# Large six-axis industrial robot arm

**Who needs it and why**
- We sell robots to line builders and car-body plants.
- They want one floor-standing arm that welds and carries heavy parts between two stations.

**Performance**
- Payload: 150 kg at the tool flange
- Reach: 3.20 m from the base axis to the wrist centre
- Speed: at least 80°/s on the three main axes and 100°/s on the wrist axes
- Travel: base ±150°, wrist bend ±115°, tool ±300°
- Repeatability: 0.1 mm

**Size and mass**
- Mass: at most 1,550 kg
- Footprint with connectors: within 1,150 × 850 mm
- Folded for shipping: within 2.4 × 1.2 × 2.0 m

**Environment**
- 5 to 50 °C
- Gearboxes, motors and electronics to IP67

**Must fit**
- Floor: eight M24 bolts on an 800 mm circle, in four pairs, with 15° between the bolts of a pair
- Tools: ISO 9409-1-160-11-M12
- Our present cabinet: 400 V three-phase for each of six motors, and 24 V. It has one 32-pole plug of size 16 B, 16 A per contact, and one 12-pole M23 plug.

**Safety and service**
- The arm holds its position when power fails.
- Each axis can be freed by hand from a 24 V supply, without the cabinet.
- End stops on the three main axes hold against full drive torque.
- The zero position of every axis can be found again after a motor change.
- First orders include a light tool that brings compressed air to the work from a 6 mm hose.

**Volume and supply**
- 1,500 a year
- We have a general machine works with sheet metal, welding, machining, gear cutting, painting and assembly. Regular suppliers cover forgings, castings, extrusions, mouldings, springs, electronics, drives and bearings.

# The design

## What 150 kg at 3.2 m asks for

With the arm stretched, the flange is 3.08 m in front of the shoulder axis. The payload alone gives 150 × 9.81 × 3.08 = 4,530 Nm there. With the arm's own weight I estimate 12,000 Nm. About the base axis this grows to some 14 kNm, or 2 × 14 / (8 × 0.4) = 9 kN per floor bolt, which is little for an M24.

The cabinet's plug limits the motors to 16 A. A 15.5 A servo gives 24 Nm rated and 75 Nm peak. Through a ratio of 236 it holds 5,660 Nm, less than half of what the shoulder needs.

## Carrying the arm's weight

A counterweight 0.5 m behind the shoulder would need 8,000 / (9.81 × 0.5) = 1,630 kg to take off 8,000 Nm. That exceeds the whole mass limit. A gas cylinder set at 50 °C loses a seventh of its pressure at 5 °C. I choose steel springs.

Three nested coils, 302, 242 and 192 mm outside, have rates of 42, 27 and 19 N/mm. From a free length of 763 mm they are pressed to between 472 and 272 mm, so they pull with 26 to 43 kN. The rod acts on the lower arm 190 mm from the shoulder axis. At full forward lean the lever is 187 mm, which takes off 43 × 0.187 = 8.0 kNm. With the lower arm upright, rod and shoulder axis are in line and the springs give no torque.

At smaller leans the springs help less. The worst posture has the lower arm partly leaned and the forearm level, and there I estimate that 5,100 Nm is left for the drive.

## Lengths and layout

The shoulder is 320 mm in front of the base axis and the lower arm is 1,280 mm long. From elbow to wrist centre it is √(1,592.5² + 200²) = 1,605 mm. The shoulder stops at 85°, so the reach is 320 + 1,275 + 1,605 = 3,200 mm.

A parallelogram could keep the elbow motor down at the shoulder, but its bars would limit the elbow's swing. I put motor and reducer on the elbow, which gives 250° of travel and lets the arm fold over its base. The price is about 70 kg carried 1.28 m out.

The lower arm stands on one side of the frame, leaving the other side to the motors. It is a hollow casting with 12 mm walls. Near the shoulder it is roughly a 300 × 200 mm box, so 12 kNm gives about 13 MPa. Stiffness and casting set the wall, not strength.

## Six drives

**Base.** The cables rise through the middle, so the reducer is hollow and the motor stands 200 mm off centre. Gears of 20:140 and a reducer of 30 give 210. The cabinet limits the motor to 46.7 Nm, so the drive gives 9,800 Nm peak before friction. With about 3,700 kgm² at full stretch, that is at most 2.6 rad/s².

**Shoulder.** It gives 4,800 Nm rated and 14,000 Nm peak. Holding 5,100 Nm takes 5,100 / 236 = 21.6 of the motor's 24 Nm. Friction helps to hold but not to lift, so lifting from this posture exceeds the continuous rating.

**Elbow.** It needs about 4,500 Nm and has 4,800 Nm rated.

**Forearm turn.** The motor lies beside the housing so that cables can pass through the axis. Two spur stages, 15:148 and 14:90, give 63.4 and 1,135 Nm. Two spaced taper roller bearings carry the tube.

**Wrist bend.** Concentric shafts from the elbow would fill the cable way. A small motor therefore lies across the wrist and drives three spur stages, together 150.6, in one cheek. The 1,135 Nm holds 150 kg up to 0.77 m from the axis, before the hand's own weight.

**Tool turn.** A reducer of 121 sits in the tilting hand and gives 570 Nm. The payload's centre may lie 0.39 m off the axis.

The cycloidal reducers on axes 1, 2, 3 and 6 bring their own main bearings. The supplier must confirm them for these tilting loads.

## Taking play out of the wrist gears

The slow spur stages decide how exactly the tool returns. Each intermediate shaft runs in two sleeves bored 0.15 mm off centre. A flatted spindle passes through the hollow shaft and turns both sleeves together, with the gearbox shut. I set 0.04 mm of play at 20 °C. The aluminium wrist shrinks more than its steel gears, and about half of that play remains at 5 °C.

## Stops

A 42 mm pin in the frame meets a lug on the base at 171.5°. Peak torque gives 9,800 / 0.288 = 34 kN, acting 84 mm below the socket if pin and lug bear evenly. In the 40 mm shank that makes 456 MPa. C45 tempered to 22 HRC may bear that, but over 40 mm thick its yield is only sure to reach 370 MPa. In a full-speed crash the pin bends and is replaced. A 30 mm gusset ties its socket to the frame.

Shoulder and elbow have two rubber blocks each, bonded to screwed plates.

## Materials and processes

At 1,500 a year, patterns pay for hollow, ribbed housings. Base, frame, lower arm and arm housing are sand-cast ductile iron, with only the joints and bores machined. Extender and wrist housing are aluminium A356, because their weight acts more than 2 m from the shoulder.

Our lathe takes 300 mm, so the forearm tube has a separate 294 mm rear shaft. The gears we cut ourselves are 16MnCr5, hobbed, case-hardened and ground. Pins and sleeves are turned from C45. Brackets and the connector box are laser-cut sheet, bent where needed. The covers of the gears and the electronics are cast aluminium. Motors, reducers, bearings, seals and connectors are bought.

## Cables, brakes and air

One harness serves the arm. It lies in a loose turn on the base's floor plate, rises through axis 1, crosses the shoulder and elbow, and twists along the forearm. A separate lead lies loosely round the bend axis to motor 6, so it can be changed alone.

Every motor has a spring brake. The shoulder's holds 42 × 236 = 9,900 Nm. Six guarded buttons on the frame release the brakes one at a time, from 24 V on two pins of the power socket.

The air tool is a welded post with a pipe and a push-in fitting. The customer's hose hangs loose for shipping and must be dressed before use.

## Assembly and service

Frame and base reducer go onto the base first, then the shoulder reducer, lower arm and cradle. The balancer is closed in a press, set into the cradle and joined to the arm. Upper arm and wrist are built and adjusted on benches. The harness follows, then covers and oil.

Gauge pins find zero on axes 2 and 3, drilled marks on 4 to 6, and two facing cast bosses on axis 1. Each gearbox has plugs to fill and drain it.

## Check against the brief

- **Payload:** to be tested. The shoulder's 5,100 Nm exceeds its 4,800 Nm continuous rating at the worst posture. Lifting from there takes 24 × 5,100 / 4,800 = 25.5 Nm from the motor, but only for a second or two, and its peak is 75 Nm. Holding takes 21.6 of its 24 Nm, which leaves little for a heavier arm, so the motor's heat has to be measured in a long hold and over a full work cycle, at 50 °C. Stiffer springs would only shift the trouble to the arm leaned back, where they push the same way as the payload. The elbow's estimate leaves 300 Nm, which a payload centre 0.2 m beyond the flange would use up, so both torques must be worked out again from the pieces' real weights.
- **Reach:** met, 3,200 mm as asked.
- **Speed:** 90 to 100°/s on the main axes and 120 to 190°/s on the wrist are within the motors' top speeds; the shoulder's allows 4,000 × 6 / 236 = 102°/s. Lifting the full payload at 80°/s from the worst posture takes 5,100 × 1.4 = 7 kW at the shoulder and 4,500 × 1.4 = 6.3 kW at the elbow, each from a 5 kW motor. The supplier must confirm the torque at 80 × 236 / 6 = 3,150 rpm, or stronger motors within 16 A are needed; then both cases are to be tested.
- **Travel:** met, ±170°, ±130° and ±360° against ±150°, ±115° and ±300°.
- **Repeatability:** not met yet with the hand plumb, and elsewhere to be tested at 50 °C. If the flanks were unloaded, 0.04 mm of play at the bend gear's 94 mm radius would be 0.085 mm at the flange, and about twice that at 50 °C, where the aluminium has grown. That is over the 0.1 mm. But repeatability is measured from one side and under full load (ISO 9283). With the hand only 10° from plumb, the payload turns it with at least 150 × 9.81 × 0.2 × sin 10° = 51 Nm, which should outweigh the friction of seals and bearings and keep the flanks together. With the hand plumb nothing presses them, and the tool may wander by the whole play. The forearm's gear is unloaded there too, and its 0.04 mm lets the flange move 0.07 mm sideways. Before release both gears need a device that keeps their flanks together, such as a sprung split gear, which isn't in the model yet.
- **Mass:** met. The budget is 1,286 kg with the tool, and the pieces add up to about 1,390 kg, of 1,550 kg allowed. Any excess in the arm adds to the shoulder's load.
- **Footprint:** met, about 1,000 × 750 mm of 1,150 × 850 mm.
- **Folded size:** met, about 2.2 × 0.9 × 1.7 m of 2.4 × 1.2 × 2.0 m.
- **Temperature:** to be tested, above all the wrist gears at 5 °C.
- **IP67:** designed for gearboxes, motors and the electronics box; immersion is to be tested. The cable ways in base and arms are open.
- **Floor and tool flange:** met, with eight M24 holes on 800 mm, 15° apart in each pair, and eleven M12 threads on 160 mm. The flange comes with a dowel pressed in, which must be pulled for a tool that brings its own.
- **Cabinet:** the plugs fit. Contact heating at 15.5 A is to be checked against the connector's derating curve at 50 °C, then tested.
- **Holding and hand release:** brakes and buttons are provided; holding is to be tested at full load.
- **End stops:** missed on all three main axes. The base's pin holds 9,800 Nm only if it bears evenly on the lug and its steel yields above 456 MPa, which C45 doesn't promise. The lug's cast face has draft, which shifts the load toward the pin's tip, so this is to be tested. The motor's full 75 Nm would give more, so I set the cabinet to limit it to 9,800 / 210 = 46.7 Nm. The stop has to hold without that limit too, and at the pin's tip, 100 mm down, 34 kN already makes 541 MPa, above the yield. Before release the pin must be made strong enough for the full 75 × 210 / 0.288 = 55 kN there, and socket and lug must outlast it. A 50 mm shank would see 448 MPa, so it also needs a stronger steel, such as 42CrMo4 with at least 650 MPa. It would leave only 10 mm of wall in the present socket and make the lug 10 mm narrower, so pin, socket and lug have to be worked out together. The model still has the 42 mm pin. At the shoulder, 14,000 / 0.244 = 57 kN puts 25 MPa on a 72 × 32 mm rubber block and would crush it. Larger blocks, or metal stops that take over, must be worked out for shoulder and elbow, then tested. After a full-speed crash, stops, dampers and balancer need inspection, and the pin's socket may be dented.
- **Zero position:** all six axes have a reference, but 0.1 mm between the rough bosses of axis 1 is 1.3 mm at full reach, so they need holes for a gauge pin. How exactly the marks bring axes 4, 5 and 6 back is to be tested.
- **Air tool:** the fitting takes the 6 mm hose. Open at both ends, the pipe would lose about half its air, so a welded cap closes the end away from the work. A 2 mm rubber gasket seals the joint between the tool's two plates. The air that reaches the work is to be tested.
- **Volume:** the processes suit 1,500 a year. Thick places in the frame's cheek, the stop lugs, the balancer housing and the wrist cover may hide shrinkage voids, so the first castings must be cut open.

design.py (build123d, millimetres) builds the pieces and their assembly, and ends with product, the parts list, where each made piece names the folder of its shop programs. Its other words: bodies: what moves as one, the first standing still; joins: how the copies of a body hold; joints: a tree, each at 0 in the pose drawn; loops: pins that close a linkage; couples: gears, screws, belts and cables; springs: their two ends; cables: drawn only; order: each copy with the way it comes from, and how far; show: about six seconds of the product at work; stands: false if it is held, hung or bolted down; mounted: what a wall, door or bench holds; yearly: how many are made in a year; spec: the ratings, loads, sizes and flows of such a product; drives: what moves each axis; tools: tool points with their payload; harnesses: wires and cables with their ends, holds and runs, cut to length; tolerances: datums, sizes and fits that matter, by piece. Part 1 of 5:

FILE: design.py
"""Six-axis floor robot, 150 kg at 3.20 m, folded as it is shipped. It faces -x."""

import math
from functools import cache
from typing import NamedTuple

from build123d import *


X, Y, Z = Vector(1, 0, 0), Vector(0, 1, 0), Vector(0, 0, 1)
HERE = Location()


class Motor(NamedTuple):
    """An eight-sided AC servo. Its flange lies on z = 0, its shaft points to -z, its cables leave toward +x. bearing: outside and width."""
    side: float
    corner: float
    length: float
    flange: float
    circle: float
    screw: int
    spigot: float
    shaft: float
    shaft_length: float
    shank: float
    bearing: tuple


class Reducer(NamedTuple):
    """A cycloidal reducer. Its input side lies on z = 0, its output face on z = height."""
    d: float
    height: float
    flange_d: float
    flange_z: float
    case_circle: float
    case_screws: int
    case_screw: int
    out_circle: float
    out_screws: int
    out_screw: int
    bore: float = 0


class Gear(NamedTuple):
    """Ground spur teeth. slope: the pressure angle. thinned: what a tooth gives to the backlash."""
    module: float
    teeth: int
    shift: float = 0
    slope: float = 20
    thinned: float = 0.05

    @property
    def tip(self):
        return round(self.module * (self.teeth + 2 + 2 * self.shift), 2)


class Turned(NamedTuple):
    """A turned piece from z = 0 upward: (diameter, length) of each step, outside and inside.
    cone: the step that enters a lip seal, its lower (0) or upper (1) end, and the diameter at which the entry cone starts, to DIN 3760."""
    outside: tuple
    inside: tuple = ()
    edge: float = 0.4
    cone: tuple = ()


class Bore(NamedTuple):
    """A hole from `at` along its -z. kind: drill, flat or ream. With thread, d is the thread's size."""
    at: Location
    d: float
    depth: float
    kind: str = "drill"
    thread: float = 0


class Seat(NamedTuple):
    """A milled face or bore: its floor lies on `at`, and it is open along +z. Round, a ring from `inner`, or d by `wide`.
    behind: it lies behind a flange, and is cut from the other side. lead: the length of the lead-in of a bore or spigot that fits.
    root: the radius between its wall and its floor."""
    name: str
    at: Location
    d: float
    high: float
    inner: float = 0
    wide: float = 0
    fit: bool = False
    behind: bool = False
    lead: float = 1
    root: float = 0


# ---------------------------------------------------------------- sizes

# Axes and pose
SHOULDER_X, SHOULDER_Z = -320, 780
LOWER_ARM, ELBOW_OFFSET, UPPER_ARM, HAND = 1280, 200, 1592.5, 200
POSE = {1: 0, 2: -64, 3: 70, 4: 0, 5: 110, 6: 20}
TRAVEL = {1: (-170, 170), 2: (-65, 85), 3: (-180, 70), 4: (-300, 300), 5: (-130, 130), 6: (-360, 360)}
OVERRUN, SHOULDER_OVERRUN = 1.5, 0.5  # from the end of travel to the dampers

# Fits and threads
STOCK, PLAY, CLOSE = 3, 0.06, 0.02
LEAD_SLOPE, SEAL_LEAD = math.tan(math.radians(30)), 2
EDGE_BREAK = 0.3  # the open edges of milled faces are chamfered by this, and drawn square
SLIGHT, SNUG, FIRM, HARD, TIGHT, SHRUNK, SOFT = 0.01, 0.016, 0.024, 0.04, 0.05, 0.06, 0.2  # interference; the last is for rubber
G_HALF, G_QUARTER, PG9 = 20.955, 13.157, 15.2  # ISO 228 pipe threads, DIN 40430 conduit thread
PITCH = {3: 0.5, 4: 0.7, 5: 0.8, 6: 1, 8: 1.25, 10: 1.5, 12: 1.75, 16: 2, 20: 2.5, 24: 3, G_QUARTER: 1.337, G_HALF: 1.814, PG9: 1.41}
TAP_DRILL = {3: 2.5, 4: 3.3, 5: 4.2, 6: 5, 8: 6.8, 10: 8.5, 12: 10.2, 16: 14, 20: 17.5, 24: 21, G_QUARTER: 11.8, G_HALF: 19, PG9: 14}
CLEARANCE = {3: 3.4, 4: 4.5, 5: 5.5, 6: 6.6, 8: 9, 10: 11, 12: 13.5, 16: 17.5}
SPOT_FACE = {4: 10, 5: 11, 6: 14, 8: 16, 10: 18, 12: 20, 16: 26, G_QUARTER: 20, G_HALF: 28}
CLINCH = {4: (5.4, 7.9, 2), 6: (8.7, 11, 4)}  # self-clinching nuts: hole, outside, height
SPRING_PIN, WASHER, TOOTHED_WASHER = (10, 30), (13, 20, 2), (6.4, 11, 0.7)  # ISO 8752, ISO 7092 and DIN 6798
SHIM = 0.5  # nominal: each pair of taper bearings is measured, and gets the shim that gives its preload
GASKET, GASKET_GAP = 2, 1.6
SEAT_CORNER = 9
PRINT = 32  # how far a core reaches out of a cover
FIXTURE = 10  # holes by which a casting is held on the machine

# Motors and reducers
LARGE = Motor(170, 43, 250, 18, 200, 12, 130, 38, 25, 25, (68, 12))
MEDIUM = Motor(140, 36, 275, 15, 165, 10, 110, 40, 100, 16, (80, 18))  # its long shaft runs in 6208 bearings
SMALL = Motor(108, 29, 200, 12, 130, 8, 80, 26, 20, 16, (56, 12))
MOTOR_SEAL = (6, 5)  # height and width of the lip seal that keeps the gear oil out of each motor
SMALL_SOCKETS, DRUM_R, DRUM_GLANDS = 60, 31, (85, 101)  # the plug of motor 6 reaches through the trunnion
SHANK_LENGTH, OUTLET_BACK, OUTLET_PITCH, PLUG_HEIGHT = 30, 32, 30, 22
REDUCER = {1: Reducer(380, 138, 444, 77, 412, 18, 12, 250, 12, 16, 140),
           2: Reducer(335, 150, 395, 65, 365, 18, 12, 192, 12, 16),
           3: Reducer(272, 113, 326, 43, 298, 16, 12, 170, 12, 16),
           6: Reducer(160, 71, 200, 28, 180, 12, 8, 74, 8, 10)}
CASE_FLANGE, CASE_GRIP, CARRIER, ADAPTER, RING_PINS = 35, 22, 0.8, 22, 30
DISC_LEVELS, BEARING_LEVELS = (0.362, 0.513), (0.24, 0.64)  # shares of a reducer's height
RATIO = {1: 30, 2: 236, 3: 236, 6: 121}

# Spur gears, pinion and wheel
SET = 0.02  # eccentric sleeves set the slow meshes of the wrist to twice this play at 20 C; half of it is left at 5 C
CROWN = 0.02  # lead crown of the wrist pinions and of the pinion shaft of axis 4, which bend under load; drawn straight
MESH_1 = Gear(2.5, 20), Gear(2.5, 140)
MESH_4A = Gear(1.25, 15, 0.3), Gear(1.25, 148, -0.3)
MESH_4B = Gear(2.5, 14, 0.2, 25, SET), Gear(2.5, 90, -0.2, 25, SET)
MESH_5A = MESH_4A[0], Gear(1.25, 109, -0.3)
MESH_5B = Gear(2, 15, 0.3, 25, SET), Gear(2, 86, -0.3, 25, SET)
MESH_5C = Gear(4, 13, 0.3, 25, SET), Gear(4, 47, -0.3, 25, SET)
JOURNAL, WHEEL_4_SEAT, WHEEL_5A_SEAT, WHEEL_5B_SEAT, SHAFT_BORE = 25, 29, 26, 44, 12
KEY, KEY_DEPTHS = (8, 7, 16), (4, 3.3)  # DIN 6885 A; in the shaft and in the hub
SLEEVE_D, SLEEVE_LENGTH, SLEEVE_FLOOR, CAGE_ROOM, ECCENTRIC = 55, 20, 4, 3, 0.15
BEARING_BACK = SLEEVE_FLOOR + CAGE_ROOM
SPINDLE_D, SPINDLE_FLAT, SPINDLE_THREAD, SPINDLE_KEY, SPINDLE_PROUD = 10, 3.5, 19, 5, 9
SPINDLE_LENGTH, NUT_FACE = {4: 163, 5: 136}, {4: 312, 5: 90}
SHAFT_4_X, SHAFT_5A_Y, SHAFT_5B_Y = (164, 294), (118, 211), (107, 211)  # where each shaft begins and ends

# Bearings and seals: bore, outside, width
SHAFT_BEARING, FRONT_BEARING, REAR_BEARING = (JOURNAL, 47, 15), (150, 210, 38), (120, 165, 29)
GEAR_BEARING, TILT_BEARING, CRADLE_BEARING = (60, 85, 17), (80, 110, 19), (50, 90, 20)
GEAR_SPACER = (60.2, 68, 6)  # it comes matched with the pair of gear bearings, and gives their preload
CENTRE_BEARING, EAR_BEARING = (130, 165, 18), (40, 80, 23)
BASE_SEAL, TUBE_SEAL, REAR_SEAL, RIM_SEAL, CRADLE_SEAL = (125, 160, 12), (180, 215, 15), (60, 80, 8), (150, 170, 12), (60, 80, 8)
TILT_SEAL, EAR_SEAL, SMALL_EAR_SEAL = (90, 110, 8), (50, 80, 8), (50, 72, 8)  # they shield greased bearings, so their lips face outward
EAR_SEAL_BACK = EAR_BEARING[2] / 2 + 0.5
ROD_BUSH, ROD_WIPER = (60, 65, 40), (60, 70, 7)
HOSE_ELBOW = (16.5, 27)  # height and reach of its socket
SHIMS = {"Shaft shim": (45, SLEEVE_D), "Tube shim": (120, 150)}

# Base
BASE_R, BASE_TOP, BASE_RIM, BASE_DECK, BASE_CEILING = 340, 256, 12, 232, 200
FOOT_TOP, FLOOR_BOLT_R, FLOOR_BOLT_SPREAD, EYE_R = 50, 400, 7.5, 470
RIB_STEP, RIB_TOP, RIB_HOLE_R = 15, 190, 266
BOX_X, BOX_HALF, BOX_TOP, SILL = 372, 205, 200, 40
SUMP, DRAIN, BASE_PLUG, HOSE_PORT_Z = 3, (92, -75), (292, -90), 112  # the oil of axis 1 drains over the seal and through a hose to the outer plug
LUG_TOP, LUG_WAIST, POST_X, POST = 262, (224, 314), 340, (35, 60, 76)
WALL_PATH = ((BOX_X + 1.5, -165), (BOX_X + 1.5, -215), (440, -281.5), (590, -281.5), (590, -240))
SHEET, BEND_RADIUS, WALL_Z, PLATE_X, PLATE_HALF = 3, 4.5, (BASE_RIM, 194), 593, 283
POWER_SOCKET, SIGNAL_SOCKET = (-30, 75), (110, 75)  # y and z
SOCKET_HOLES, SOCKET_CUT_OUT = (103, 32), (82, 35)  # heavy-duty housing of size 16 B

# Frame
RING_R, RING_Z, DECK_LOW, DECK, CAVITY_TOP = 249, 293, 385, 418, 402
MOTOR_1_TURN, MOTOR_1_OUTLET, MOTOR_1_Z, MOTOR_2_Y = -48, -142, 440, -140
CHEEK = ((SHOULDER_X, SHOULDER_Z, 205), (-250, 442, 40), (-155, 443, 40))
CHEEK_FRONT, CHEEK_WEB, SIDE_Y = -155, -100, -250
BOARD_BOX = ((-284, 660, 14), (-313, 565, 20), (-316, 440, 16), (-140, 386, 20), (-78, 388, 14), (-76, 570, 20), (-104, 672, 16))
BOARD_ROOM = ((-272, 642, 10), (-297, 562, 10), (-299, 453, 10), (-200, 424, 10), (-97, 424, 10), (-96, 568, 10), (-118, 650, 10))
BOARD_COVER_HOLES = ((-278, 650), (-306, 448), (-92, 402), (-86, 545), (-112, 661))
GUARD_AT, BLANK_AT, BATTERY_AT, BOARD_AT = (-136, 500), (-252, 486), (-240, 472), (-197, 562)
BUTTON_PITCH, COVER_THICK, STANDOFF = 16, 10, 10
BUTTONS = [(0, group + BUTTON_PITCH * k) for group in (-27, 27) for k in (-1, 0, 1)]
STOP_PIN_R, STOP_PIN_D, STOP_SHANK, STOP_PIN_Z, CRADLE_Z, TUBES_TOP = 288, 42, 40, 330, 420, 425
STOP_GUSSET = (128, 30)  # half its width, and its thickness
ZERO_2, ZERO_3 = (-53, 211), -174  # from axes 2 and 3 to the holes that a gauge pin joins when the axis is at zero
GLANDS_AT, GLAND_PITCH, GLAND = (-68, -156, 506), 26, (19, 23, 7)  # each cable enters the box by its own gland: across, high, thread
GLAND_PLATE, GLAND_WINDOW = (104, 5), 72  # the plate comes on the harness, and the window behind it passes the plugs
THIN_CABLE, FEEDBACK_CABLE = 6, 7
DECK_CLAMP = (-150, 150, 135)  # x, y and heading

# Balancer and cradle
PIVOT_X, PIVOT_Z, BALANCER_Y, EAR_R = 349, 652, 194, 190
BARREL_R, BARREL_REAR, BARREL_NOSE, BARREL_FLANGE, BARREL_FLAT = 165, -126, 408, 190, 171
CRADLE_INNER, CRADLE_OUTER, TRUNNION_FACE = 191, 239, 187
TRUNNION_SEAT, TRUNNION_FOOT = 181, 78
CRADLE_FOOT, CRADLE_PAD, CRADLE_RAIL, CRADLE_SCREW_Y, CRADLE_SCREW_PITCH = (190, 316), 214, 60, 160, 30
CRADLE_X = sum(CRADLE_FOOT) / 2
ROD_D, ROD_LENGTH, ROD_FLATS, EAR_SHANK, EAR_WIDE, SPRING_SEAT = 60, 516, 46, 75, 38, 376
# The springs pull with 26 to 43 kN, and take up to 8 kN m off axis 2
SPRINGS = {"Outer spring": (302, 27, 6.25), "Middle spring": (242, 22, 8.25), "Inner spring": (192, 18, 10.5)}  # outside, wire, coils
SPRING_FREE = 763
SPRING_STEP, STEP_RADII = 6, (152.5, 122.5, 97.5, 76.5)  # steps in the piston and the barrel centre both ends of each spring

# Lower arm: x rearward
ARM_OUTLINE = ((-12, 0, 164), (230, 305, -150), (0, LOWER_ARM, 148), (158, 250, 400))  # the hollow clears the balancer until the rear damper is spent
ARM_NEAR, ARM_FAR, ARM_PARTING, ARM_WALL = (100, 185), (300, 335), 225, 12
ARM_WINDOWS, ARM_PIPS, PIP_HIGH = ((-40, 566), (-24, 800)), ((-116, 496), (32, 497), (30, 642), (-116, 643)), 6
HUB_OPENING, HUB_RIM, HUB_RIM_Y = 225, 268, (304, 341)
ELBOW_DAMPER_R, ELBOW_DAMPER_TURN, DAMPER_Y = 222, 17, (74, 177)
DAMPER, DAMPER_PLATE, STOP_GAP = (44, 72, 32), 4, 4  # along the blow, wide and high; a stop passes over the damper's seat with that gap

# Arm housing and tube: x rearward along axis 4, from above axis 3
HOUSING_NOSE, CASE_FRONT, CASE_FLOOR, CASE_JOINT, CASE_REAR = -258, 163, 184, 240, 325
GEAR_CASE = ((0, 0, 140), (-127, 30, 121), (-262, 22, 50), (-262, -58, 50), (-150, -52, 75))
MOTOR_3_Y, ELBOW_FACE, MOTOR_4_AT = -40, 95, (150, -220, -18)
TUBE_FRONT, TUBE_SHOULDER, TUBE_END, SHAFT_LENGTH, EXTENDER = -660, -238, -157, 294, 410
TUBE_CIRCLE, TUBE_SPIGOT, TUBE_WINDOW_X, TUBE_PAD = 204, 170, -408, 101
SHAFT_D, SHAFT_SPIGOT, SHAFT_FLANGE, SHAFT_CIRCLE, GEAR_4_CIRCLE, GEAR_5_CIRCLE = 110, (96, 8), (148, 16), 128, 86, 122

# Wrist: x rearward from axis 5. The tilt housing has z along axis 6
CHEEKS = ((0, 0, 120), (385, 0, 104))
FORK_GAP, CHEEK_FACE, GEAR_FLOOR, WRIST_COVER, CABLE_FLOOR = 104, 150, 118, 226, 118
CHEEK_RIM, WRIST_LID, WRIST_BEVEL, GEAR_5_SPIGOT = 18, 12, 36, 100
STUB_END, STUB_ROOT, STUB_SCREW_SEAT, STUB_CAP = 130, 167, 155, (26, 6.5)  # the cover's stub carries the pair of bearings that locates axis 5
WRIST_REAR = UPPER_ARM + TUBE_FRONT - EXTENDER
TILT_SIDE, TILT_SEAT, TILT_FRONT, TILT_REAR, TILT_CAP = 100, 72, 128, -72, -136

# Tool flange to ISO 9409-1-160-11-M12, and the tool
FLANGE_D, FLANGE_CIRCLE, FLANGE_RECESS, FLANGE_PIN, DISC_THICK, TOOL_PILOT = 200, 160, 100, 12, 32, 6
TOOL_FLANGE, TOOL_POST, TOOL_PLATE, TOOL_PIPE, PIPE_CAP = 12, (60, 3, 230), (130, 90, 8), (32, 2, 190), (38, 3)
FITTING, AIR_PORT, HOSE_COIL = (17, 20), (-48, 6), 42  # across and high; place and bore

# Cable clamps, drawn with their rubber inserts closed on the bundle: bore, screw pitch, height, width
CLAMPS = {"Trunk clamp": (31, 52, 44, 28), "Arm clamp": (27, 52, 44, 28), "Wrist clamp": (16.5, 36, 30, 22), "Cheek clamp": (13.5, 36, 30, 22)}
BRACKET_FOOT, SMALL_BRACKET_FOOT, BRACKET_HOLES, BRACKET_RISE = 120, 62, 22, 30

# Turned pieces
PINION_1 = Turned(((LARGE.shank + TIGHT, SHANK_LENGTH), (36, 15), (MESH_1[0].tip, 30)))
PINION_4 = Turned(((SMALL.shank + 2 * SNUG, SHANK_LENGTH), (MESH_4A[0].tip, 28)))
SHAFT_4 = Turned(((JOURNAL + SNUG, 15), (MESH_4B[0].tip, 72), (WHEEL_4_SEAT + HARD, 28), (JOURNAL + SNUG, 15)))
SHAFT_5A = Turned(((JOURNAL + SNUG, 15), (MESH_5B[0].tip, 27), (WHEEL_5A_SEAT + HARD, 36), (JOURNAL + SNUG, 15)))
SHAFT_5B = Turned(((JOURNAL + SNUG, 15), (MESH_5C[0].tip, 48), (WHEEL_5B_SEAT + SHRUNK, 26), (JOURNAL + SNUG, 15)))
WHEEL_4 = Turned(((38, 2), (MESH_4A[1].tip, 24), (38, 2)), ((WHEEL_4_SEAT, 28),))
WHEEL_5A = Turned(((40, 18), (MESH_5A[1].tip, 16), (38, 2)), ((WHEEL_5A_SEAT, 36),))
WHEEL_5B = Turned(((54, 1), (MESH_5B[1].tip, 24), (54, 1)), ((WHEEL_5B_SEAT, 26),))
ECCENTRIC_SLEEVE = Turned(((SLEEVE_D - CLOSE, SLEEVE_LENGTH),), edge=0.6)
GEAR_4 = Turned(((REAR_BEARING[0] + HARD, 65 + SHIM), (140, 4 - SHIM), (MESH_4B[1].tip, 58)), ((SHAFT_D, 8), (56, 99), (180, 20)))
GEAR_5 = Turned(((GEAR_5_SPIGOT - CLOSE, 4), (RIM_SEAL[0], 23), (MESH_5C[1].tip, 46)),
                ((88, 29), (GEAR_BEARING[1] - FIRM, 19), (78, GEAR_SPACER[2]), (GEAR_BEARING[1] - FIRM, 19)), cone=(1, 0, 143))
CLAMP_DISC = Turned(((30, 20), (70, 10), (GEAR_BEARING[0] - PLAY, 2)))
CABLE_TUBE = Turned(((56 + TIGHT, 20), (REAR_SEAL[0], 96)), ((48, 116),), 1, (1, 1, 56))
SEALING_TUBE = Turned(((BASE_SEAL[0], 157), (CENTRE_BEARING[0] + SNUG, 24), (134 + TIGHT, 33)), ((115, 214),), 0.8, (0, 0, 119.5))
CENTRE_GROOVE, GEAR_GROOVE = (128, 160.85, 2.15), (167.5, 20, 2.15)  # snap rings SW 130 and SB 165: diameter, place, width
WRIST_TRUNNION = Turned(((TILT_BEARING[0] + HARD, TILT_BEARING[2]), (TILT_SEAL[0] - SNUG, 27), (140, 13)), ((64, 59),), 1, (1, 0, 85.5))
TURNING_DISC = Turned(((FLANGE_D, DISC_THICK),), ((CARRIER * REDUCER[6].d, 3), (40, DISC_THICK - 11), (FLANGE_RECESS, 8)), 1)
TOOL_DISC = Turned(((FLANGE_RECESS - CLOSE, TOOL_PILOT), (FLANGE_D, TOOL_FLANGE)), edge=1)
# One screw draws the foot of each trunnion into its socket with 110 kN, so the springs cannot rock it
TRUNNION_PIN = Turned(((TRUNNION_FOOT - CLOSE, 9), (CRADLE_SEAL[0], 11), (CRADLE_BEARING[0] + SLIGHT, 30)), edge=1, cone=(1, 1, 57))
CIRCLIP_GROOVE = (47, 40, 2.15)  # DIN 471 50 x 2
# The ear's bearing lies between the shaft's shoulder and the spacer, which is pressed into the other cheek; the cast gap of the fork locates nothing
EAR_BORE = 52
EAR_SHAFT = Turned(((62, 6), (EAR_BORE + HARD, 30), (EAR_SEAL[0], 12.5), (EAR_BEARING[0] + SNUG, EAR_BEARING[2]), (EAR_BEARING[0] - CLOSE, 51.5)), edge=1, cone=(2, 1, 46.5))
EAR_GROOVE = (37.5, 117, 1.85)  # DIN 471 40 x 1.75
EAR_SPACER = Turned(((SMALL_EAR_SEAL[0], 12.5), (EAR_BORE + SNUG, 33)), ((EAR_BEARING[0], 45.5),), cone=(0, 0, 46.5))
# The stop pin holds the 9,800 N m to which the cabinet limits axis 1, if it bears evenly on the lug, but not the motor's full torque. In a crash at full speed it bends; with its set screw out, it drops into a notch between two ribs of the base
STOP_PIN = Turned(((STOP_PIN_D, 100), (STOP_SHANK - 2 * CLOSE, 60)), edge=1)


# ---------------------------------------------------------------- frames and features

def facing(at, way, across=None):
    """A frame at a point, with z along `way`."""
    return Location(Plane(at, across or (Y if abs(way.X) > 0.9 else X), way))


def way(at, along=Z):
    return (at * Pos(along)).position - at.position


def polar(r, turn):
    return r * math.cos(math.radians(turn)), r * math.sin(math.radians(turn))


def side(x, z, y=0, way=Y):
    """A frame whose z is parallel to the y axis."""
    return facing((x, y, z), way)


def ring(at, circle, count, start=0):
    return [at * Pos(*polar(circle / 2, start + 360 * k / count)) for k in range(count)]


def rounded(corners):
    """The circles that round a polygon's corners (u, v, radius), taken anticlockwise."""
    circles = []
    for before, (u, v, r), after in zip(corners[-1:] + corners[:-1], corners, corners[1:] + corners[:1]):
        a, b = ((Vector(*p[:2]) - Vector(u, v)).normalized() for p in (before, after))
        centre = Vector(u, v) + ((a + b).normalized() * r / math.sin(math.radians(a.get_angle(b) / 2)) if r else Vector())
        circles.append((centre.X, centre.Y, math.copysign(r, b.cross(a).Z)))
    return tuple(circles)


def outline(circles, inset=0):
    """The face inside a taut band round circles (u, v, radius), anticlockwise; a negative radius is a hollow."""
    circles = [(Vector(u, v), r - inset) for u, v, r in circles]
    pairs = list(zip(circles, circles[1:] + circles[:1]))
    turns = [math.degrees(math.atan2((d - c).Y, (d - c).X) - math.acos((r - s) / (d - c).length)) for (c, r), (d, s) in pairs]
    edges = []
    for k, ((c, r), (d, s)) in enumerate(pairs):
        if r:
            sweep = (turns[k] - turns[k - 1]) % 360 - 360 * (r < 0)
            edges.append(Edge.make_three_point_arc(*(c + Vector(*polar(r, turns[k - 1] + sweep * f)) for f in (0, 0.5, 1))))
        edges.append(Edge.make_line(c + Vector(*polar(r, turns[k])), d + Vector(*polar(s, turns[k]))))
    return Face(Wire(edges))


def polygon(*corners):
    """A sketch through corners (u, v) or (u, v, radius)."""
    corners = [(*c, 0)[:3] for c in corners]
    area = sum(a[0] * b[1] - a[1] * b[0] for a, b in zip(corners, corners[1:] + corners[:1]))
    return outline(rounded(corners if area > 0 else corners[::-1]))


def oblong(u0, u1, v0, v1, r=0):
    return polygon((u0, v0, r), (u1, v0, r), (u1, v1, r), (u0, v1, r))


def square(across, r):
    return oblong(-across / 2, across / 2, -across / 2, across / 2, r)


def oval(u, v, length, width, turn=0):
    du, dv = polar((length - width) / 2, turn)
    return outline(((u - du, v - dv, width / 2), (u + du, v + dv, width / 2)))


def disc(u, v, d):
    return Face(Wire.make_circle(d / 2, Plane((u, v, 0))))


def octagon(across, corner, r=0):
    """A square whose corners are cut off and hollowed."""
    a, b, hollow = across / 2, across / 2 - corner, across / 2 - 0.6 * corner
    quarter = ((a, b, r), (hollow, hollow, corner), (b, a, r))
    return polygon(*[(c * u - s * v, s * u + c * v, radius) for c, s in ((1, 0), (0, 1), (-1, 0), (0, -1)) for u, v, radius in quarter])


def arrow(u, v):
    """The raised double arrow that shows the way an axis turns."""
    half = ((24, -15), (39, 0), (24, 15))
    return polygon(*[(u + hand * du, v + hand * dv, 4) for hand in (1, -1) for du, dv in half])


def spin(profile, at=HERE, mode=Mode.ADD):
    """Revolves corners (r, z) or (r, z, radius) about the z of `at`."""
    return revolve(at * (Plane.XZ * polygon(*profile)), Axis.Z.located(at), mode=mode)


def pad(sketch, z0, z1, at=HERE, draft=0, edge=0, mode=Mode.ADD):
    """Extrudes a sketch from z0 to z1 of `at`; it narrows by its draft and is rounded at z1."""
    face = Pos(0, 0, z0) * sketch
    if (face.normal_at().Z > 0) != (z1 > z0):
        face = -face
    solid = extrude(face, abs(z1 - z0), mode=Mode.PRIVATE).solid()
    if draft:
        walls = [f for f in solid.faces() if abs(f.normal_at().Z) < 0.5]
        solid = solid.draft(walls, Plane((0, 0, z0), z_dir=(0, 0, z1 - z0)), draft)
    if edge:
        solid = solid.fillet(edge, solid.edges().group_by(Axis.Z)[-1 if z1 > z0 else 0])
    solid = at * solid
    if mode != Mode.PRIVATE:
        add(solid, mode=mode)
    return solid


def slab(sketch, y0, y1, **words):
    """A pad whose sketch lies in x and z, from y0 to y1."""
    return pad(sketch, -y0, -y1, Location(Plane.XZ), **words)


def bosses(places, d, deep, draft=8, edge=2, mode=Mode.ADD):
    """Round bosses whose tops lie on the places."""
    boss = spin([(0, 0), (d / 2, 0, edge), (d / 2 + deep * math.tan(math.radians(draft)), -deep), (0, -deep)], mode=Mode.PRIVATE)
    add([at * boss for at in places], mode=mode)


def blend(builder, r):
    """Rounds the seam that the last feature has made."""
    fillet(builder.edges(Select.NEW), r)


def cutter(cut):
    """The room that a bore or a seat takes."""
    if isinstance(cut, Seat) and cut.wide:
        sketch = oblong(-cut.d / 2, cut.d / 2, -cut.wide / 2, cut.wide / 2, SEAT_CORNER)
        return pad((sketch - disc(0, 0, cut.inner)).face() if cut.inner else sketch, 0, cut.high, cut.at, mode=Mode.PRIVATE)
    if isinstance(cut, Seat):
        wall, other, flare = (cut.inner / 2, cut.d / 2, -LEAD_SLOPE) if cut.inner else (cut.d / 2, 0, LEAD_SLOPE)
        mouth = [(wall, cut.high - cut.lead), (wall + flare * cut.lead, cut.high)] if cut.fit and cut.lead else [(wall, cut.high)]
        return spin([(other, 0), (wall, 0, cut.root), *mouth, (other, cut.high)], cut.at, Mode.PRIVATE)
    r = (TAP_DRILL[cut.d] if cut.thread else cut.d) / 2
    mouth = [(cut.d / 2, 0), (cut.d / 2, -cut.thread), (r, -cut.thread)] if cut.thread else [(r, 0)]
    return spin([(0, 0), *mouth, (r, -cut.depth), (0, -cut.depth - 0.6 * r * (cut.kind != "flat"))], cut.at, Mode.PRIVATE)


def machine(*stages):
    """Cuts seats and bores, one list after the other."""
    for cuts in stages:
        add([cutter(cut) for cut in cuts], mode=Mode.SUBTRACT)


def tapped(at, d, thread):
    return Bore(at, d, math.ceil(thread + 2 * PITCH[d]), thread=thread)


def mark(at):
    """A drilled spot that faces another when its axis is at zero"""
    return Bore(at, 3, 1)


def stepped(steps, edge, sign=1, cone=()):
    """Corners (r, z) along turned steps, with every sharp edge broken. sign is -1 in a bore."""
    points, z = [], 0
    for k, (d, length) in enumerate(steps):
        for end, inward in ((0, 1), (1, -1)):
            drop = run = min(edge, sign * (d - steps[k - inward][0]) / 4) if 0 <= k - inward < len(steps) else edge
            if cone[:2] == (k, end):
                drop, run = (d - cone[2]) / 2, (d - cone[2]) / 2 / LEAD_SLOPE
            at = z + end * length
            points += [(d / 2 - sign * drop, at), (d / 2, at + inward * run)][::inward] if drop > 0.3 else [(d / 2, at)]
        z += length
    return points


def turn(piece, gear=None):
    """Revolves a turned piece. With `gear`, its largest step has those teeth."""
    steps = piece.outside
    if gear:
        pad(teeth(gear), *toothed(piece))
        steps = [(gear.tip - 4.5 * gear.module - 0.5 if d == gear.tip else d, length) for d, length in steps]
    outside = stepped(steps, piece.edge, cone=piece.cone)
    ends = [(0, outside[-1][1]), (0, 0)]
    spin(outside + ends)
    if piece.inside:
        spin(stepped(piece.inside, piece.edge, -1) + ends, mode=Mode.SUBTRACT)


def toothed(piece):
    """From where to where the largest step of a gear blank runs."""
    k = piece.outside.index(max(piece.outside))
    start = sum(length for _, length in piece.outside[:k])
    return start, start + piece.outside[k][1]


def teeth(gear):
    """The outline of involute teeth, of which one points along +x."""
    m, count, slope = gear.module, gear.teeth, math.radians(gear.slope)
    pitch = m * count / 2
    base, root, tip = pitch * math.cos(slope), pitch - m * (1.25 - gear.shift), gear.tip / 2
    half = (m * (math.pi / 2 + 2 * gear.shift * math.tan(slope)) - gear.thinned) / (2 * pitch) + math.tan(slope) - slope

    def flank(k, r, hand):
        roll = math.acos(min(base / r, 1))
        return polar(r, 360 * k / count + hand * math.degrees(half - math.tan(roll) + roll))

    start, edges = max(base, root), []
    arcs = ((start, pitch), (pitch, tip)) if count < 30 else ((start, tip),)
    for k in range(count):
        edges += [Edge.make_three_point_arc(*(flank(k, r, hand) for r in (low, (low + high) / 2, high))) for low, high in arcs for hand in (1, -1)]
        edges += [Edge.make_line(flank(k, root, hand), flank(k, start, hand)) for hand in (1, -1) if start > root]
        edges += [Edge.make_three_point_arc(*(flank(k, tip, hand) for hand in (-1, 0, 1))), Edge.make_line(flank(k, root, 1), flank(k + 1, root, -1))]
    return Face(Wire(edges))


def centres(mesh):
    return mesh[0].module * (mesh[0].teeth + mesh[1].teeth) / 2


def meshed(at, gear, mate_at, mate):
    """`at`, turned about its z so that the gear's teeth stand in the gaps of its mate."""
    to_mate, to_gear = (at.inverse() * mate_at).position, (mate_at.inverse() * at).position
    hand = math.copysign(1, at.z_axis.direction.dot(mate_at.z_axis.direction))
    phase = math.degrees(math.atan2(to_gear.Y, to_gear.X)) * mate.teeth
    return at * Rot(0, 0, math.degrees(math.atan2(to_mate.Y, to_mate.X)) + (hand * phase + 180) / gear.teeth)


class Screws(NamedTuple):
    """Like screws on one body. Each place is the face under a head, in the frame `link`; grip is what they clamp."""
    d: float
    length: float
    grip: float
    body: str
    link: Location
    places: list
    name: str = ""

    @property
    def piece(self):
        """Up to M8 the grips are too short to keep a preload, so the threads are locked; not those on boards and battery."""
        lock = ", thread lock" * (self.d <= 8 and (self.d, self.length) != (4, 8))
        return self.name or {G_HALF: "Oil plug", G_QUARTER: "Small oil plug"}.get(self.d, f"Screw M{self.d}x{self.length}{lock}")

    def seen_from(self, frame):
        return self.places if frame is None else [frame.inverse() * self.link * at for at in self.places]

    def spots(self, high, d=None, frame=None):
        return [Bore(at * Pos(0, 0, high), d or SPOT_FACE[self.d], high, "flat") for at in self.seen_from(frame)]

    def clear(self, frame=None):
        return [Bore(at, CLEARANCE[self.d], self.grip + 1) for at in self.seen_from(frame)]

    def clinched(self, frame=None):
        return [Bore(at * Pos(0, 0, -self.grip), CLINCH[self.d][0], SHEET + 1) for at in self.seen_from(frame)]

    def tapped(self, frame=None, through=0):
        thread = math.ceil(max(self.length - self.grip, through) + 2 * PITCH[self.d])
        return [tapped(at * Pos(0, 0, -self.grip), self.d, thread) for at in self.seen_from(frame)]


class Pin(NamedTuple):
    """A spring pin that clocks a screwed joint. `at` lies on the joint's face; the pin is driven into `seat`, under it."""
    seat: str
    body: str
    at: Location

    def hole(self, frame=HERE):
        return Bore(frame.inverse() * self.at, SPRING_PIN[0], SPRING_PIN[1] / 2 + 1)

    def mate(self, frame=HERE):
        return self._replace(at=self.at * OVER).hole(frame)


# ---------------------------------------------------------------- where links and units stand

ALONG_X = facing((0, 0, 0), X)
SHOULDER = Pos(SHOULDER_X, 0, SHOULDER_Z)
ARM = SHOULDER * Rot(0, -POSE[2], 0)
ELBOW = ARM * Pos(0, 0, LOWER_ARM) * Rot(0, -POSE[3], 0)
TUBE = ELBOW * Pos(0, 0, ELBOW_OFFSET)
WRIST = TUBE * Pos(-UPPER_ARM, 0, 0)
TILT = WRIST * Rot(0, -90 - POSE[5], 0)
FLANGE = TILT * Pos(0, 0, HAND) * Rot(0, 0, POSE[6])

# With the lower arm upright, the ear lies on the line from axis 2 to the cradle, and the balancer gives no torque
EAR_XZ = polar(EAR_R, math.degrees(math.atan2(PIVOT_Z - SHOULDER_Z, PIVOT_X - SHOULDER_X)))
EAR_POINT, PIVOT = (ARM * Pos(EAR_XZ[0], BALANCER_Y, EAR_XZ[1])).position, Vector(PIVOT_X, BALANCER_Y, PIVOT_Z)
EAR_Z = (EAR_POINT - PIVOT).length
BALANCER = facing(PIVOT, (EAR_POINT - PIVOT) / EAR_Z, Y.cross(EAR_POINT - PIVOT))
ROD_END = EAR_Z - EAR_SHANK - ROD_LENGTH
EAR, PISTON = BALANCER * Pos(0, 0, EAR_Z), BALANCER * Pos(0, 0, ROD_END)
SPRING_START = ROD_END + 4
SPRING_LENGTH = SPRING_SEAT - SPRING_START
SPRING_AT = {name: BALANCER * Pos(0, 0, SPRING_START - SPRING_STEP * k) for k, name in enumerate(reversed(SPRINGS))}

MOTOR_1_XY = polar(centres(MESH_1), MOTOR_1_TURN)
SHAFT_5B_X = centres(MESH_5C)
SHAFT_5A_X = SHAFT_5B_X + centres(MESH_5B)
MOTOR_5_X = SHAFT_5A_X + centres(MESH_5A)
MOTOR_4_R = math.hypot(*MOTOR_4_AT[1:])
SHAFT_4_TURN = math.degrees(math.atan2(MOTOR_4_AT[2], MOTOR_4_AT[1]) - math.acos(
    (centres(MESH_4B) ** 2 + MOTOR_4_R ** 2 - centres(MESH_4A) ** 2) / (2 * centres(MESH_4B) * MOTOR_4_R)))
SHAFT_4_YZ = polar(centres(MESH_4B), SHAFT_4_TURN)
SLEEVE_4 = ALONG_X * Rot(0, 0, SHAFT_4_TURN) * Pos(centres(MESH_4B), ECCENTRIC)
MOTOR_6_Z = TILT_FRONT - REDUCER[6].flange_z - ADAPTER

LINK = {1: HERE, 2: HERE, 3: TUBE, 4: TUBE, 5: WRIST, 6: TILT}  # the frame of the casting that carries each motor
MOTOR_SEAT = {1: Pos(*MOTOR_1_XY, MOTOR_1_Z) * Rot(0, 0, MOTOR_1_OUTLET), 2: side(SHOULDER_X, SHOULDER_Z, MOTOR_2_Y, -Y),
              3: facing((0, MOTOR_3_Y, -ELBOW_OFFSET), -Y, -X), 4: facing(MOTOR_4_AT, -X, -Z),
              5: side(MOTOR_5_X, 0, -FORK_GAP), 6: facing((0, 0, MOTOR_6_Z), -Z, Y)}
MOTOR = {1: LARGE, 2: LARGE, 3: LARGE, 4: MEDIUM, 5: SMALL, 6: SMALL}
MOTOR_AT = {n: LINK[n] * at for n, at in MOTOR_SEAT.items()}
OUTLET_AT = {n: MOTOR_AT[n] * facing((MOTOR[n].side / 2, 0, MOTOR[n].length - OUTLET_BACK), X) for n in (1, 2, 3, 4)}
OUTLET_AT[6] = MOTOR_AT[6] * facing((SMALL_SOCKETS, 0, MOTOR_6_Z), X)
CASE_SEAT = {1: facing((0, 0, RING_Z), -Z), 2: side(SHOULDER_X, SHOULDER_Z), 3: side(0, -ELBOW_OFFSET, ELBOW_FACE), 6: Pos(0, 0, TILT_FRONT)}
CASE_AT = {n: LINK[n] * at * Pos(0, 0, -REDUCER[n].flange_z) for n, at in CASE_SEAT.items()}
HUB_Y = (REDUCER[2].height - REDUCER[2].flange_z, ELBOW_FACE + REDUCER[3].height - REDUCER[3].flange_z)
CARRIER_SEAT = {1: Pos(0, 0, BASE_DECK), 2: side(0, 0, HUB_Y[0], -Y), 3: side(0, LOWER_ARM, HUB_Y[1], -Y), 6: facing((0, 0, 3 - DISC_THICK), -Z)}
CARRIER_LINK = {1: HERE, 2: ARM, 3: ARM, 6: FLANGE}
OVER = Rot(180, 0, 0)
CARRIER_AT = {n: CARRIER_LINK[n] * at * Pos(0, 0, REDUCER[n].height) * OVER for n, at in CARRIER_SEAT.items()}
SHAFT_END = {n: MOTOR_AT[n] * OVER * Pos(0, 0, MOTOR[n].shaft_length - SHANK_LENGTH) for n in MOTOR}

CENTRE_GEAR_AT = Pos(0, 0, 372)
PINION_1_AT = meshed(SHAFT_END[1], MESH_1[0], CENTRE_GEAR_AT, MESH_1[1])
GEAR_4_AT = TUBE * facing((121, 0, 0), X)
SHAFT_4_AT = meshed(TUBE * facing((SHAFT_4_X[0], *SHAFT_4_YZ), X), MESH_4B[0], GEAR_4_AT, MESH_4B[1])
WHEEL_4_AT = SHAFT_4_AT * Pos(0, 0, toothed(SHAFT_4)[1])
PINION_4_AT = meshed(SHAFT_END[4], MESH_4A[0], WHEEL_4_AT, MESH_4A[1])
GEAR_5_AT = TILT * side(0, 0, 4 - TILT_SIDE, -Y)
SHAFT_5B_AT = meshed(WRIST * side(SHAFT_5B_X, 0, -SHAFT_5B_Y[0], -Y), MESH_5C[0], GEAR_5_AT, MESH_5C[1])
WHEEL_5B_AT = SHAFT_5B_AT * Pos(0, 0, toothed(SHAFT_5B)[1])
SHAFT_5A_AT = meshed(WRIST * side(SHAFT_5A_X, 0, -SHAFT_5A_Y[1]), MESH_5B[0], WHEEL_5B_AT, MESH_5B[1])
WHEEL_5A_AT = SHAFT_5A_AT * Pos(0, 0, toothed(SHAFT_5A)[1])
PINION_5_AT = meshed(SHAFT_END[5], MESH_5A[0], WHEEL_5A_AT, MESH_5A[1])
TRUNNION_AT = WRIST * side(0, 0, TILT_SEAT)
# The back of each eccentric sleeve, and the face on which the nut of its spindle bears
AROUND = Rot(0, 180, 0)
HOUSING_SLEEVE, GEAR_COVER_SLEEVE = SLEEVE_4 * Pos(0, 0, SHAFT_4_X[0] - BEARING_BACK), SLEEVE_4 * Pos(0, 0, SHAFT_4_X[1] + BEARING_BACK) * AROUND
WRIST_SHAFTS = ((SHAFT_5A_X, SHAFT_5A_Y), (SHAFT_5B_X, SHAFT_5B_Y))
WRIST_SLEEVES = [side(x, ECCENTRIC, BEARING_BACK - y, -Y) for x, (y, _) in WRIST_SHAFTS]
WRIST_COVER_SLEEVES = [side(x, ECCENTRIC, -BEARING_BACK - y, -Y) * AROUND for x, (_, y) in WRIST_SHAFTS]
NUT_4, NUTS_5 = SLEEVE_4 * Pos(0, 0, NUT_FACE[4]), [side(x, ECCENTRIC, -NUT_FACE[5], -Y) * AROUND for x, _ in WRIST_SHAFTS]
DISC_AT, TOOL_DISC_AT = FLANGE * Pos(0, 0, -DISC_THICK), FLANGE * Pos(0, 0, -TOOL_PILOT)

STOP_PIN_AT, DOG_POINT = Pos(-STOP_PIN_R, 0, STOP_PIN_Z - STOP_PIN.outside[0][1]), facing((3.5 - STOP_PIN_R - STOP_SHANK / 2, 0, STOP_PIN_Z + 34), -X)
CRADLE_SIDES = [side(PIVOT_X, PIVOT_Z, BALANCER_Y, way) for way in (-Y, Y)]
TRUNNION_PINS = [at * Pos(0, 0, TRUNNION_SEAT) for at in CRADLE_SIDES]
# A damper stands on z = 0 and is struck from +x. Its plate is screwed to a lug behind it, so a stop has 32 mm of rubber before it meets metal
DAMPERS = [side(12, 244, DAMPER_Y[0], -Y), Rot(0, -37, 0) * facing((0, DAMPER_Y[0], 240), -Y, -X),
           *[Pos(0, 0, LOWER_ARM) * Rot(0, hand * ELBOW_DAMPER_TURN, 0) * facing((0, DAMPER_Y[1], -ELBOW_DAMPER_R), -Y, -hand * X) for hand in (1, -1)]]
DAMPER_BACKS = [at * facing((-DAMPER[0] / 2, 0, DAMPER[2] / 2 + 1), X) for at in DAMPERS]
BUFFERS = [facing((187.7, 0, hand * 42), Vector(-128, 0, hand * 107).normalized(), Y) for hand in (1, -1)]
GEAR_COVER_DOWELS = [facing((CASE_JOINT, y, z), X) for y, z in ((-301, 8), (*polar(129.5, 20),))]
WRIST_COVER_DOWELS, JACK_HOLES = ([side(x, hand * z, -CHEEK_FACE, -Y) for x, z in ((165, 104), (-18, -109.5))] for hand in (1, -1))

# A bracket's z is the line of the cable; a clamp's x is
BRACKETS = [facing((0, 0, 431), -Z, Vector(*polar(1, 200))), ARM * facing((0, HUB_RIM_Y[0], 0), Y, Z), ARM * facing((0, HUB_RIM_Y[1], LOWER_ARM), Y, -Z)]
REAR_BRACKET = TUBE * facing((CASE_REAR, 0, 0), X, -Y)
GLAND_FACE = facing(GLANDS_AT, X)
GLAND_PLATE_AT = GLAND_FACE * Pos(0, 0, GASKET_GAP)
GLANDS = {name: GLAND_PLATE_AT * Pos(GLAND_PITCH * (1 - k // 3), GLAND_PITCH * (1 - k % 3), GLAND_PLATE[1]) for k, name in enumerate(("link", "brake supply", *[f"board {n}" for n in MOTOR]), 1)}
SOCKET_BRACKET_AT = side(285, 0, 130)  # the harness ends here, and motor 6 has a lead of its own
WRIST_SOCKETS = {kind: SOCKET_BRACKET_AT * facing((SHEET / 2, hand * 17, 22), X) for kind, hand in (("power", 1), ("feedback", -1))}
EARTH_AT = Pos(BOX_X + 26, -56, SILL + 4)  # spot-faced, and masked from the paint
STRIP_AT = side(222, -196, -284, -Y)
CLAMP_SEAT = {"sill": Pos(BOX_X + 22, 0, SILL), "deck": Pos(*DECK_CLAMP[:2], DECK + 6) * Rot(0, 0, DECK_CLAMP[2]),
              "arm": facing((ARM_WINDOWS[1][0], 300, ARM_WINDOWS[1][1]), -Y, Z), "crown": facing((-224, 0, 140), Z, Y),
              "wrist": side(462, 0, -41), "cheek": side(165, 0, 140)}
CLAMP_AT = {"sill": ("Trunk clamp", "base", CLAMP_SEAT["sill"]),
            "axis 1": ("Trunk clamp", "frame", BRACKETS[0] * facing((-22, 0, BRACKET_RISE), X, Z)),
            "deck": ("Arm clamp", "frame", CLAMP_SEAT["deck"]),
            "axis 2": ("Arm clamp", "lower arm", BRACKETS[1] * facing((-22, 0, BRACKET_RISE), X, Z)),
            "arm": ("Arm clamp", "lower arm", ARM * CLAMP_SEAT["arm"]),
            "axis 3": ("Arm clamp", "lower arm", BRACKETS[2] * facing((-22, 0, BRACKET_RISE), X, Z)),
            "crown": ("Arm clamp", "arm housing", TUBE * CLAMP_SEAT["crown"]),
            "strip": ("Wrist clamp", "arm housing", TUBE * STRIP_AT * Pos(0, 0, SHEET)),
            "axis 4": ("Wrist clamp", "arm housing", REAR_BRACKET * facing((-15, 0, BRACKET_RISE), X, Z)),
            "wrist": ("Wrist clamp", "tube", WRIST * CLAMP_SEAT["wrist"]),
            "cheek": ("Cheek clamp", "tube", WRIST * CLAMP_SEAT["cheek"])}


def along_rim(circles, inset, count, start=0.5):
    """Evenly spaced points on a rim, counted from its point farthest along +u."""
    rim = outline(circles, inset).outer_wire()
    u, v, r = max(circles, key=lambda c: c[0] + c[2])
    first = rim.param_at_point((u + r - inset, v, 0))
    return [(round(p.X, 1), round(p.Y, 1)) for p in (rim.position_at((first + (k + start) / count) % 1) for k in range(count))]


def clamp_screws(piece, body, at):
    _, pitch, high, _ = CLAMPS[piece]
    return Screws(6, 50 if high > 40 else 35, high - 6, body, at, [Pos(0, hand * pitch / 2, high - 6) for hand in (1, -1)])


GEAR_COVER_HOLES = [along_rim(GEAR_CASE, 10.5, 10, 0.45 if k == 2 else 0.75)[k] for k in range(10)]  # the third stands aside of the wheel
MOTOR_BODY = {1: "frame", 2: "frame", 3: "arm housing", 4: "arm housing", 5: "tube", 6: "tilt housing"}
CARRIER_BODY = {1: "base", 2: "lower arm", 3: "lower arm", 6: "flange"}
# From M10 the screws are class 12.9, coated with zinc flake, and tightened to 70, 120 and 300 N m, and to half of that on aluminium
SCREWS = {
    **{f"motor {n}": Screws(m.screw, {12: 35, 10: 30, 8: 25}[m.screw], m.flange, MOTOR_BODY[n], LINK[n], ring(MOTOR_SEAT[n] * Pos(0, 0, m.flange), m.circle, 4, 45)) for n, m in MOTOR.items()},
    **{f"outlet {n}": Screws(5, 12, 7, MOTOR_BODY[n], at, [Pos(0, hand * 16, 7) for hand in (1, -1)]) for n, at in OUTLET_AT.items()},
    **{f"case {n}": Screws(r.case_screw, 35 if n == 6 else 45, CASE_GRIP, MOTOR_BODY[n], LINK[n], ring(CASE_SEAT[n] * Pos(0, 0, CASE_GRIP), r.case_circle, r.case_screws, 180 / r.case_screws)) for n, r in REDUCER.items()},
    **{f"carrier {n}": Screws(16, 55, 32, CARRIER_BODY[n], CARRIER_LINK[n], ring(CARRIER_SEAT[n] * OVER * Pos(0, 0, 32), REDUCER[n].out_circle, REDUCER[n].out_screws)) for n in (1, 2, 3)},
    "carrier 6": Screws(10, 25, 10, "flange", FLANGE, ring(CARRIER_SEAT[6] * OVER * Pos(0, 0, 10), REDUCER[6].out_circle, REDUCER[6].out_screws)),
    **{f"clamp {name}": clamp_screws(*clamp) for name, clamp in CLAMP_AT.items()},
    "floor plate": Screws(6, 12, 2, "base", HERE, [Pos(*at, BASE_RIM - 2) * OVER for at in (*[polar(BASE_R - 9, turn) for turn in (75, 135, 180, 225, 285)], *[(BOX_X - 10, y) for y in (-170, 170)])]),
    "walls": Screws(6, 16, SHEET, "base", HERE, [facing((BOX_X + SHEET, y, z), X) for y in (-182, 182) for z in (43, 163)]),
    "connector plate": Screws(6, 12, SHEET, "base", HERE, [facing((PLATE_X + SHEET / 2, y, z), X) for y in (-255, 255) for z in (43, 163)]),
    "lid front": Screws(6, 12, 2, "base", HERE, [Pos(BOX_X - 9, y, BOX_TOP + 2) for y in (-150, -70, 70, 150)]),

    "lid rear": Screws(6, 12, 2, "base", HERE, [Pos(613, y, BOX_TOP + 2) for y in (-240, 240)]),
    "power socket": Screws(4, 12, 4, "base", HERE, [facing((PLATE_X + 5.5, *POWER_SOCKET), X) * Pos(u * SOCKET_HOLES[0] / 2, v * SOCKET_HOLES[1] / 2) for u in (-1, 1) for v in (-1, 1)]),
    "signal socket": Screws(3, 8, 4, "base", HERE, ring(facing((PLATE_X + 5.5, *SIGNAL_SOCKET), X), 32, 4, 45)),
    "post": Screws(10, 80, POST[2] - 12, "base", HERE, [Pos(POST_X, y, LUG_TOP + POST[2] - 12) for y in (-14, 14)]),
    "base plug": Screws(G_HALF, 14, 0, "base", HERE, [Pos(*polar(*BASE_PLUG), 157)]),
    "shoulder plugs": Screws(G_HALF, 14, 0, "frame", HERE, [side(SHOULDER_X + u, SHOULDER_Z + v, -128, -Y) for u, v in ((0, 140), (-40, -136))]),
    "fill plug": Screws(G_HALF, 14, 0, "frame", HERE, [side(122, 399, -268, -Y)]),
    "ring plug": Screws(G_HALF, 14, 0, "frame", HERE, [side(-35, 312, -RING_R - 4, -Y)]),
    "earth": Screws(6, 12, TOOTHED_WASHER[2], "base", HERE, [EARTH_AT * Pos(0, 0, TOOTHED_WASHER[2])], "Earth screw"),
    "datum screw": Screws(12, 25, 0, "frame", HERE, [Pos(-310, -15, 1016)]),
    "cradle": Screws(16, 90, CRADLE_RAIL, "frame", HERE,
                     [Pos(CRADLE_X + CRADLE_SCREW_PITCH * (k - 1.5), BALANCER_Y + hand * CRADLE_SCREW_Y, CRADLE_Z + CRADLE_RAIL) for k in range(4) for hand in (-1, 1)]),
    "board cover": Screws(6, 16, COVER_THICK - 3 + GASKET_GAP, "frame", HERE, [side(x, z, SIDE_Y - COVER_THICK + 3, -Y) for x, z in BOARD_COVER_HOLES]),
    "gland plate": Screws(6, 16, GLAND_PLATE[1] + GASKET_GAP, "frame", HERE, ring(GLAND_PLATE_AT * Pos(0, 0, GLAND_PLATE[1]), 122, 4, 45)),
    "socket bracket": Screws(6, 12, SHEET, "tube", WRIST * SOCKET_BRACKET_AT, [Pos(-20, hand * 77, SHEET) for hand in (1, -1)]),
    "socket blank": Screws(4, 12, 5 + GASKET_GAP, "frame", HERE, [side(BLANK_AT[0] + u, BLANK_AT[1], SIDE_Y - COVER_THICK - GASKET_GAP - 5, -Y) for u in (-26, 26)]),
    "battery": Screws(4, 8, 2, "frame", HERE, [side(BATTERY_AT[0] + u, BATTERY_AT[1], CHEEK_WEB - 2, -Y) for u in (-42, 42)]),
    "guard": Screws(4, 12, 2.5 + GASKET_GAP, "frame", HERE, [side(GUARD_AT[0] + u, GUARD_AT[1] + v, SIDE_Y - COVER_THICK - GASKET_GAP - 2.5, -Y) for u in (-13, 13) for v in (-48, 0, 48)]),
    "measurement board": Screws(4, 8, 1.6, "frame", HERE, [side(BOARD_AT[0] + u, BOARD_AT[1] + v, CHEEK_WEB - STANDOFF - 1.6, -Y) for u in (-68, 68) for v in (-53, 53)]),
    "brake board": Screws(4, 8, 1.6, "frame", HERE, [side(GUARD_AT[0] + u, GUARD_AT[1] + v, SIDE_Y + STANDOFF + 1.6) for u in (-24, 24) for v in (-34, 34)]),
    "bracket 1": Screws(6, 16, SHEET, "frame", BRACKETS[0], [Pos(-BRACKET_FOOT, hand * BRACKET_HOLES, 0) * OVER for hand in (1, -1)]),
    **{f"bracket {n}": Screws(6, 16, SHEET, "lower arm", BRACKETS[n - 1], [Pos(-BRACKET_FOOT, hand * BRACKET_HOLES, SHEET) for hand in (1, -1)]) for n in (2, 3)},
    "bracket 4": Screws(6, 12, SHEET, "arm housing", REAR_BRACKET, [Pos(-SMALL_BRACKET_FOOT, hand * 14, SHEET) for hand in (1, -1)]),
    "strip": Screws(6, 12, SHEET, "arm housing", TUBE, [STRIP_AT * Pos(0, v, SHEET) for v in (44, 62)]),
    "trunnion pins": Screws(16, 55, 33, "balancer", HERE, [at * Pos(0, 0, 33) for at in TRUNNION_PINS]),
    "end plate": Screws(12, 35, 15, "balancer", BALANCER, [Pos(*polar(173, half + hand * turn), BARREL_REAR - 15) * OVER for half in (0, 180) for hand in (1, -1) for turn in (13, 39, 64)]),
    "end cap": Screws(8, 16, 4, "balancer", BALANCER, ring(Pos(0, 0, BARREL_REAR - 19) * OVER, 160, 4, 45)),
    "guide": Screws(10, 30, 14, "balancer", BALANCER, ring(Pos(0, 0, BARREL_NOSE + 14), 125, 6)),
    "piston": Screws(12, 35, 18, "piston rod", PISTON, ring(Pos(0, 0, -18) * OVER, 36, 4, 45)),
    "dampers": Screws(8, 16, DAMPER_PLATE, "lower arm", ARM, [at * Pos(0, 0, DAMPER_PLATE) for at in DAMPER_BACKS]),
    "housing plugs": Screws(G_QUARTER, 12, 0, "arm housing", TUBE, [facing((CASE_FRONT + 2, y, z), -X) for y, z in ((-135, 105), (-112, -92))]),
    "elbow plugs": Screws(G_QUARTER, 12, 0, "arm housing", TUBE, [side(0, -ELBOW_OFFSET - 116, -12, -Y), facing((143, 8, -ELBOW_OFFSET), X)]),  # to drain, and to fill to the level
    "reducer 6 plugs": Screws(G_QUARTER, 12, 0, "tilt housing", CASE_AT[6],
                              [Rot(0, 0, turn) * facing((REDUCER[6].flange_d / 2 - 4, 0, REDUCER[6].flange_z + CASE_FLANGE / 2), X) for turn in (60, 240)]),
    "cover plug": Screws(G_QUARTER, 12, 0, "arm housing", TUBE, [facing((CASE_REAR - 1, -138, 94), X)]),
    "gear cover": Screws(10, 40, 22, "arm housing", TUBE, [facing((CASE_JOINT + 22, y, z), X) for y, z in GEAR_COVER_HOLES]),
    "tube shaft": Screws(10, 35, SHAFT_FLANGE[1], "tube", TUBE, ring(facing((TUBE_END + SHAFT_FLANGE[1], 0, 0), X), SHAFT_CIRCLE, 10)),
    "gear 4": Screws(12, 90, 65, "tube", GEAR_4_AT, ring(Pos(0, 0, 73), GEAR_4_CIRCLE, 12)[1:]),
    "extender": Screws(12, 45, 22, "tube", TUBE, ring(facing((TUBE_FRONT + 22, 0, 0), X), TUBE_CIRCLE, 12, 15)),
    "wrist": Screws(12, 50, 22 + WASHER[2], "tube", TUBE, ring(facing((TUBE_FRONT - EXTENDER + 22 + WASHER[2], 0, 0), X), TUBE_CIRCLE, 12, 15)),
    "tube cover": Screws(5, 12, SHEET, "tube", TUBE, [side(TUBE_WINDOW_X + u, v, -TUBE_PAD - SHEET, -Y) for u in (-78, 78) for v in (-14, 14)]),
    "wrist cover": Screws(8, 55, 38, "tube", WRIST, [side(x, z, -CHEEK_FACE - 38, -Y) for x, z in along_rim(CHEEKS, CHEEK_RIM / 2, 8)]),
    "stub": Screws(12, 50, STUB_SCREW_SEAT + WASHER[2] - STUB_END, "tube", WRIST, [side(0, 0, -STUB_SCREW_SEAT - WASHER[2], -Y)]),
    "cable cover": Screws(6, 16, 6 + GASKET_GAP, "tube", WRIST, [side(x, z, CHEEK_FACE + 6) for x, z in along_rim(CHEEKS, 8, 8)]),
    "wrist plugs": Screws(G_QUARTER, 12, 0, "tube", WRIST, [side(135, z, 3 - WRIST_COVER, -Y) for z in (-37, 37)]),
    "gear 5": Screws(10, 60, 43, "tilt housing", GEAR_5_AT, ring(Pos(0, 0, 47), GEAR_5_CIRCLE, 10)),
    "trunnion": Screws(8, 25, 13, "tube", TRUNNION_AT, ring(Pos(0, 0, WRIST_TRUNNION.inside[0][1]), 116, 6, 30)),
    "tilt cover": Screws(6, 16, 6, "tilt housing", TILT, ring(Pos(0, 0, TILT_REAR - 6) * OVER, 168, 4)),
    "tool": Screws(12, 25, TOOL_FLANGE, "flange", FLANGE, ring(Pos(0, 0, TOOL_FLANGE), FLANGE_CIRCLE, 12)[1:]),
    "pipe plate": Screws(8, 20, TOOL_PLATE[2] + GASKET_GAP, "flange", FLANGE * Pos(0, 0, TOOL_FLANGE + TOOL_POST[2]), [Pos(u, v, 0) * OVER for u in (-52, 52) for v in (-32, 32)]),
}
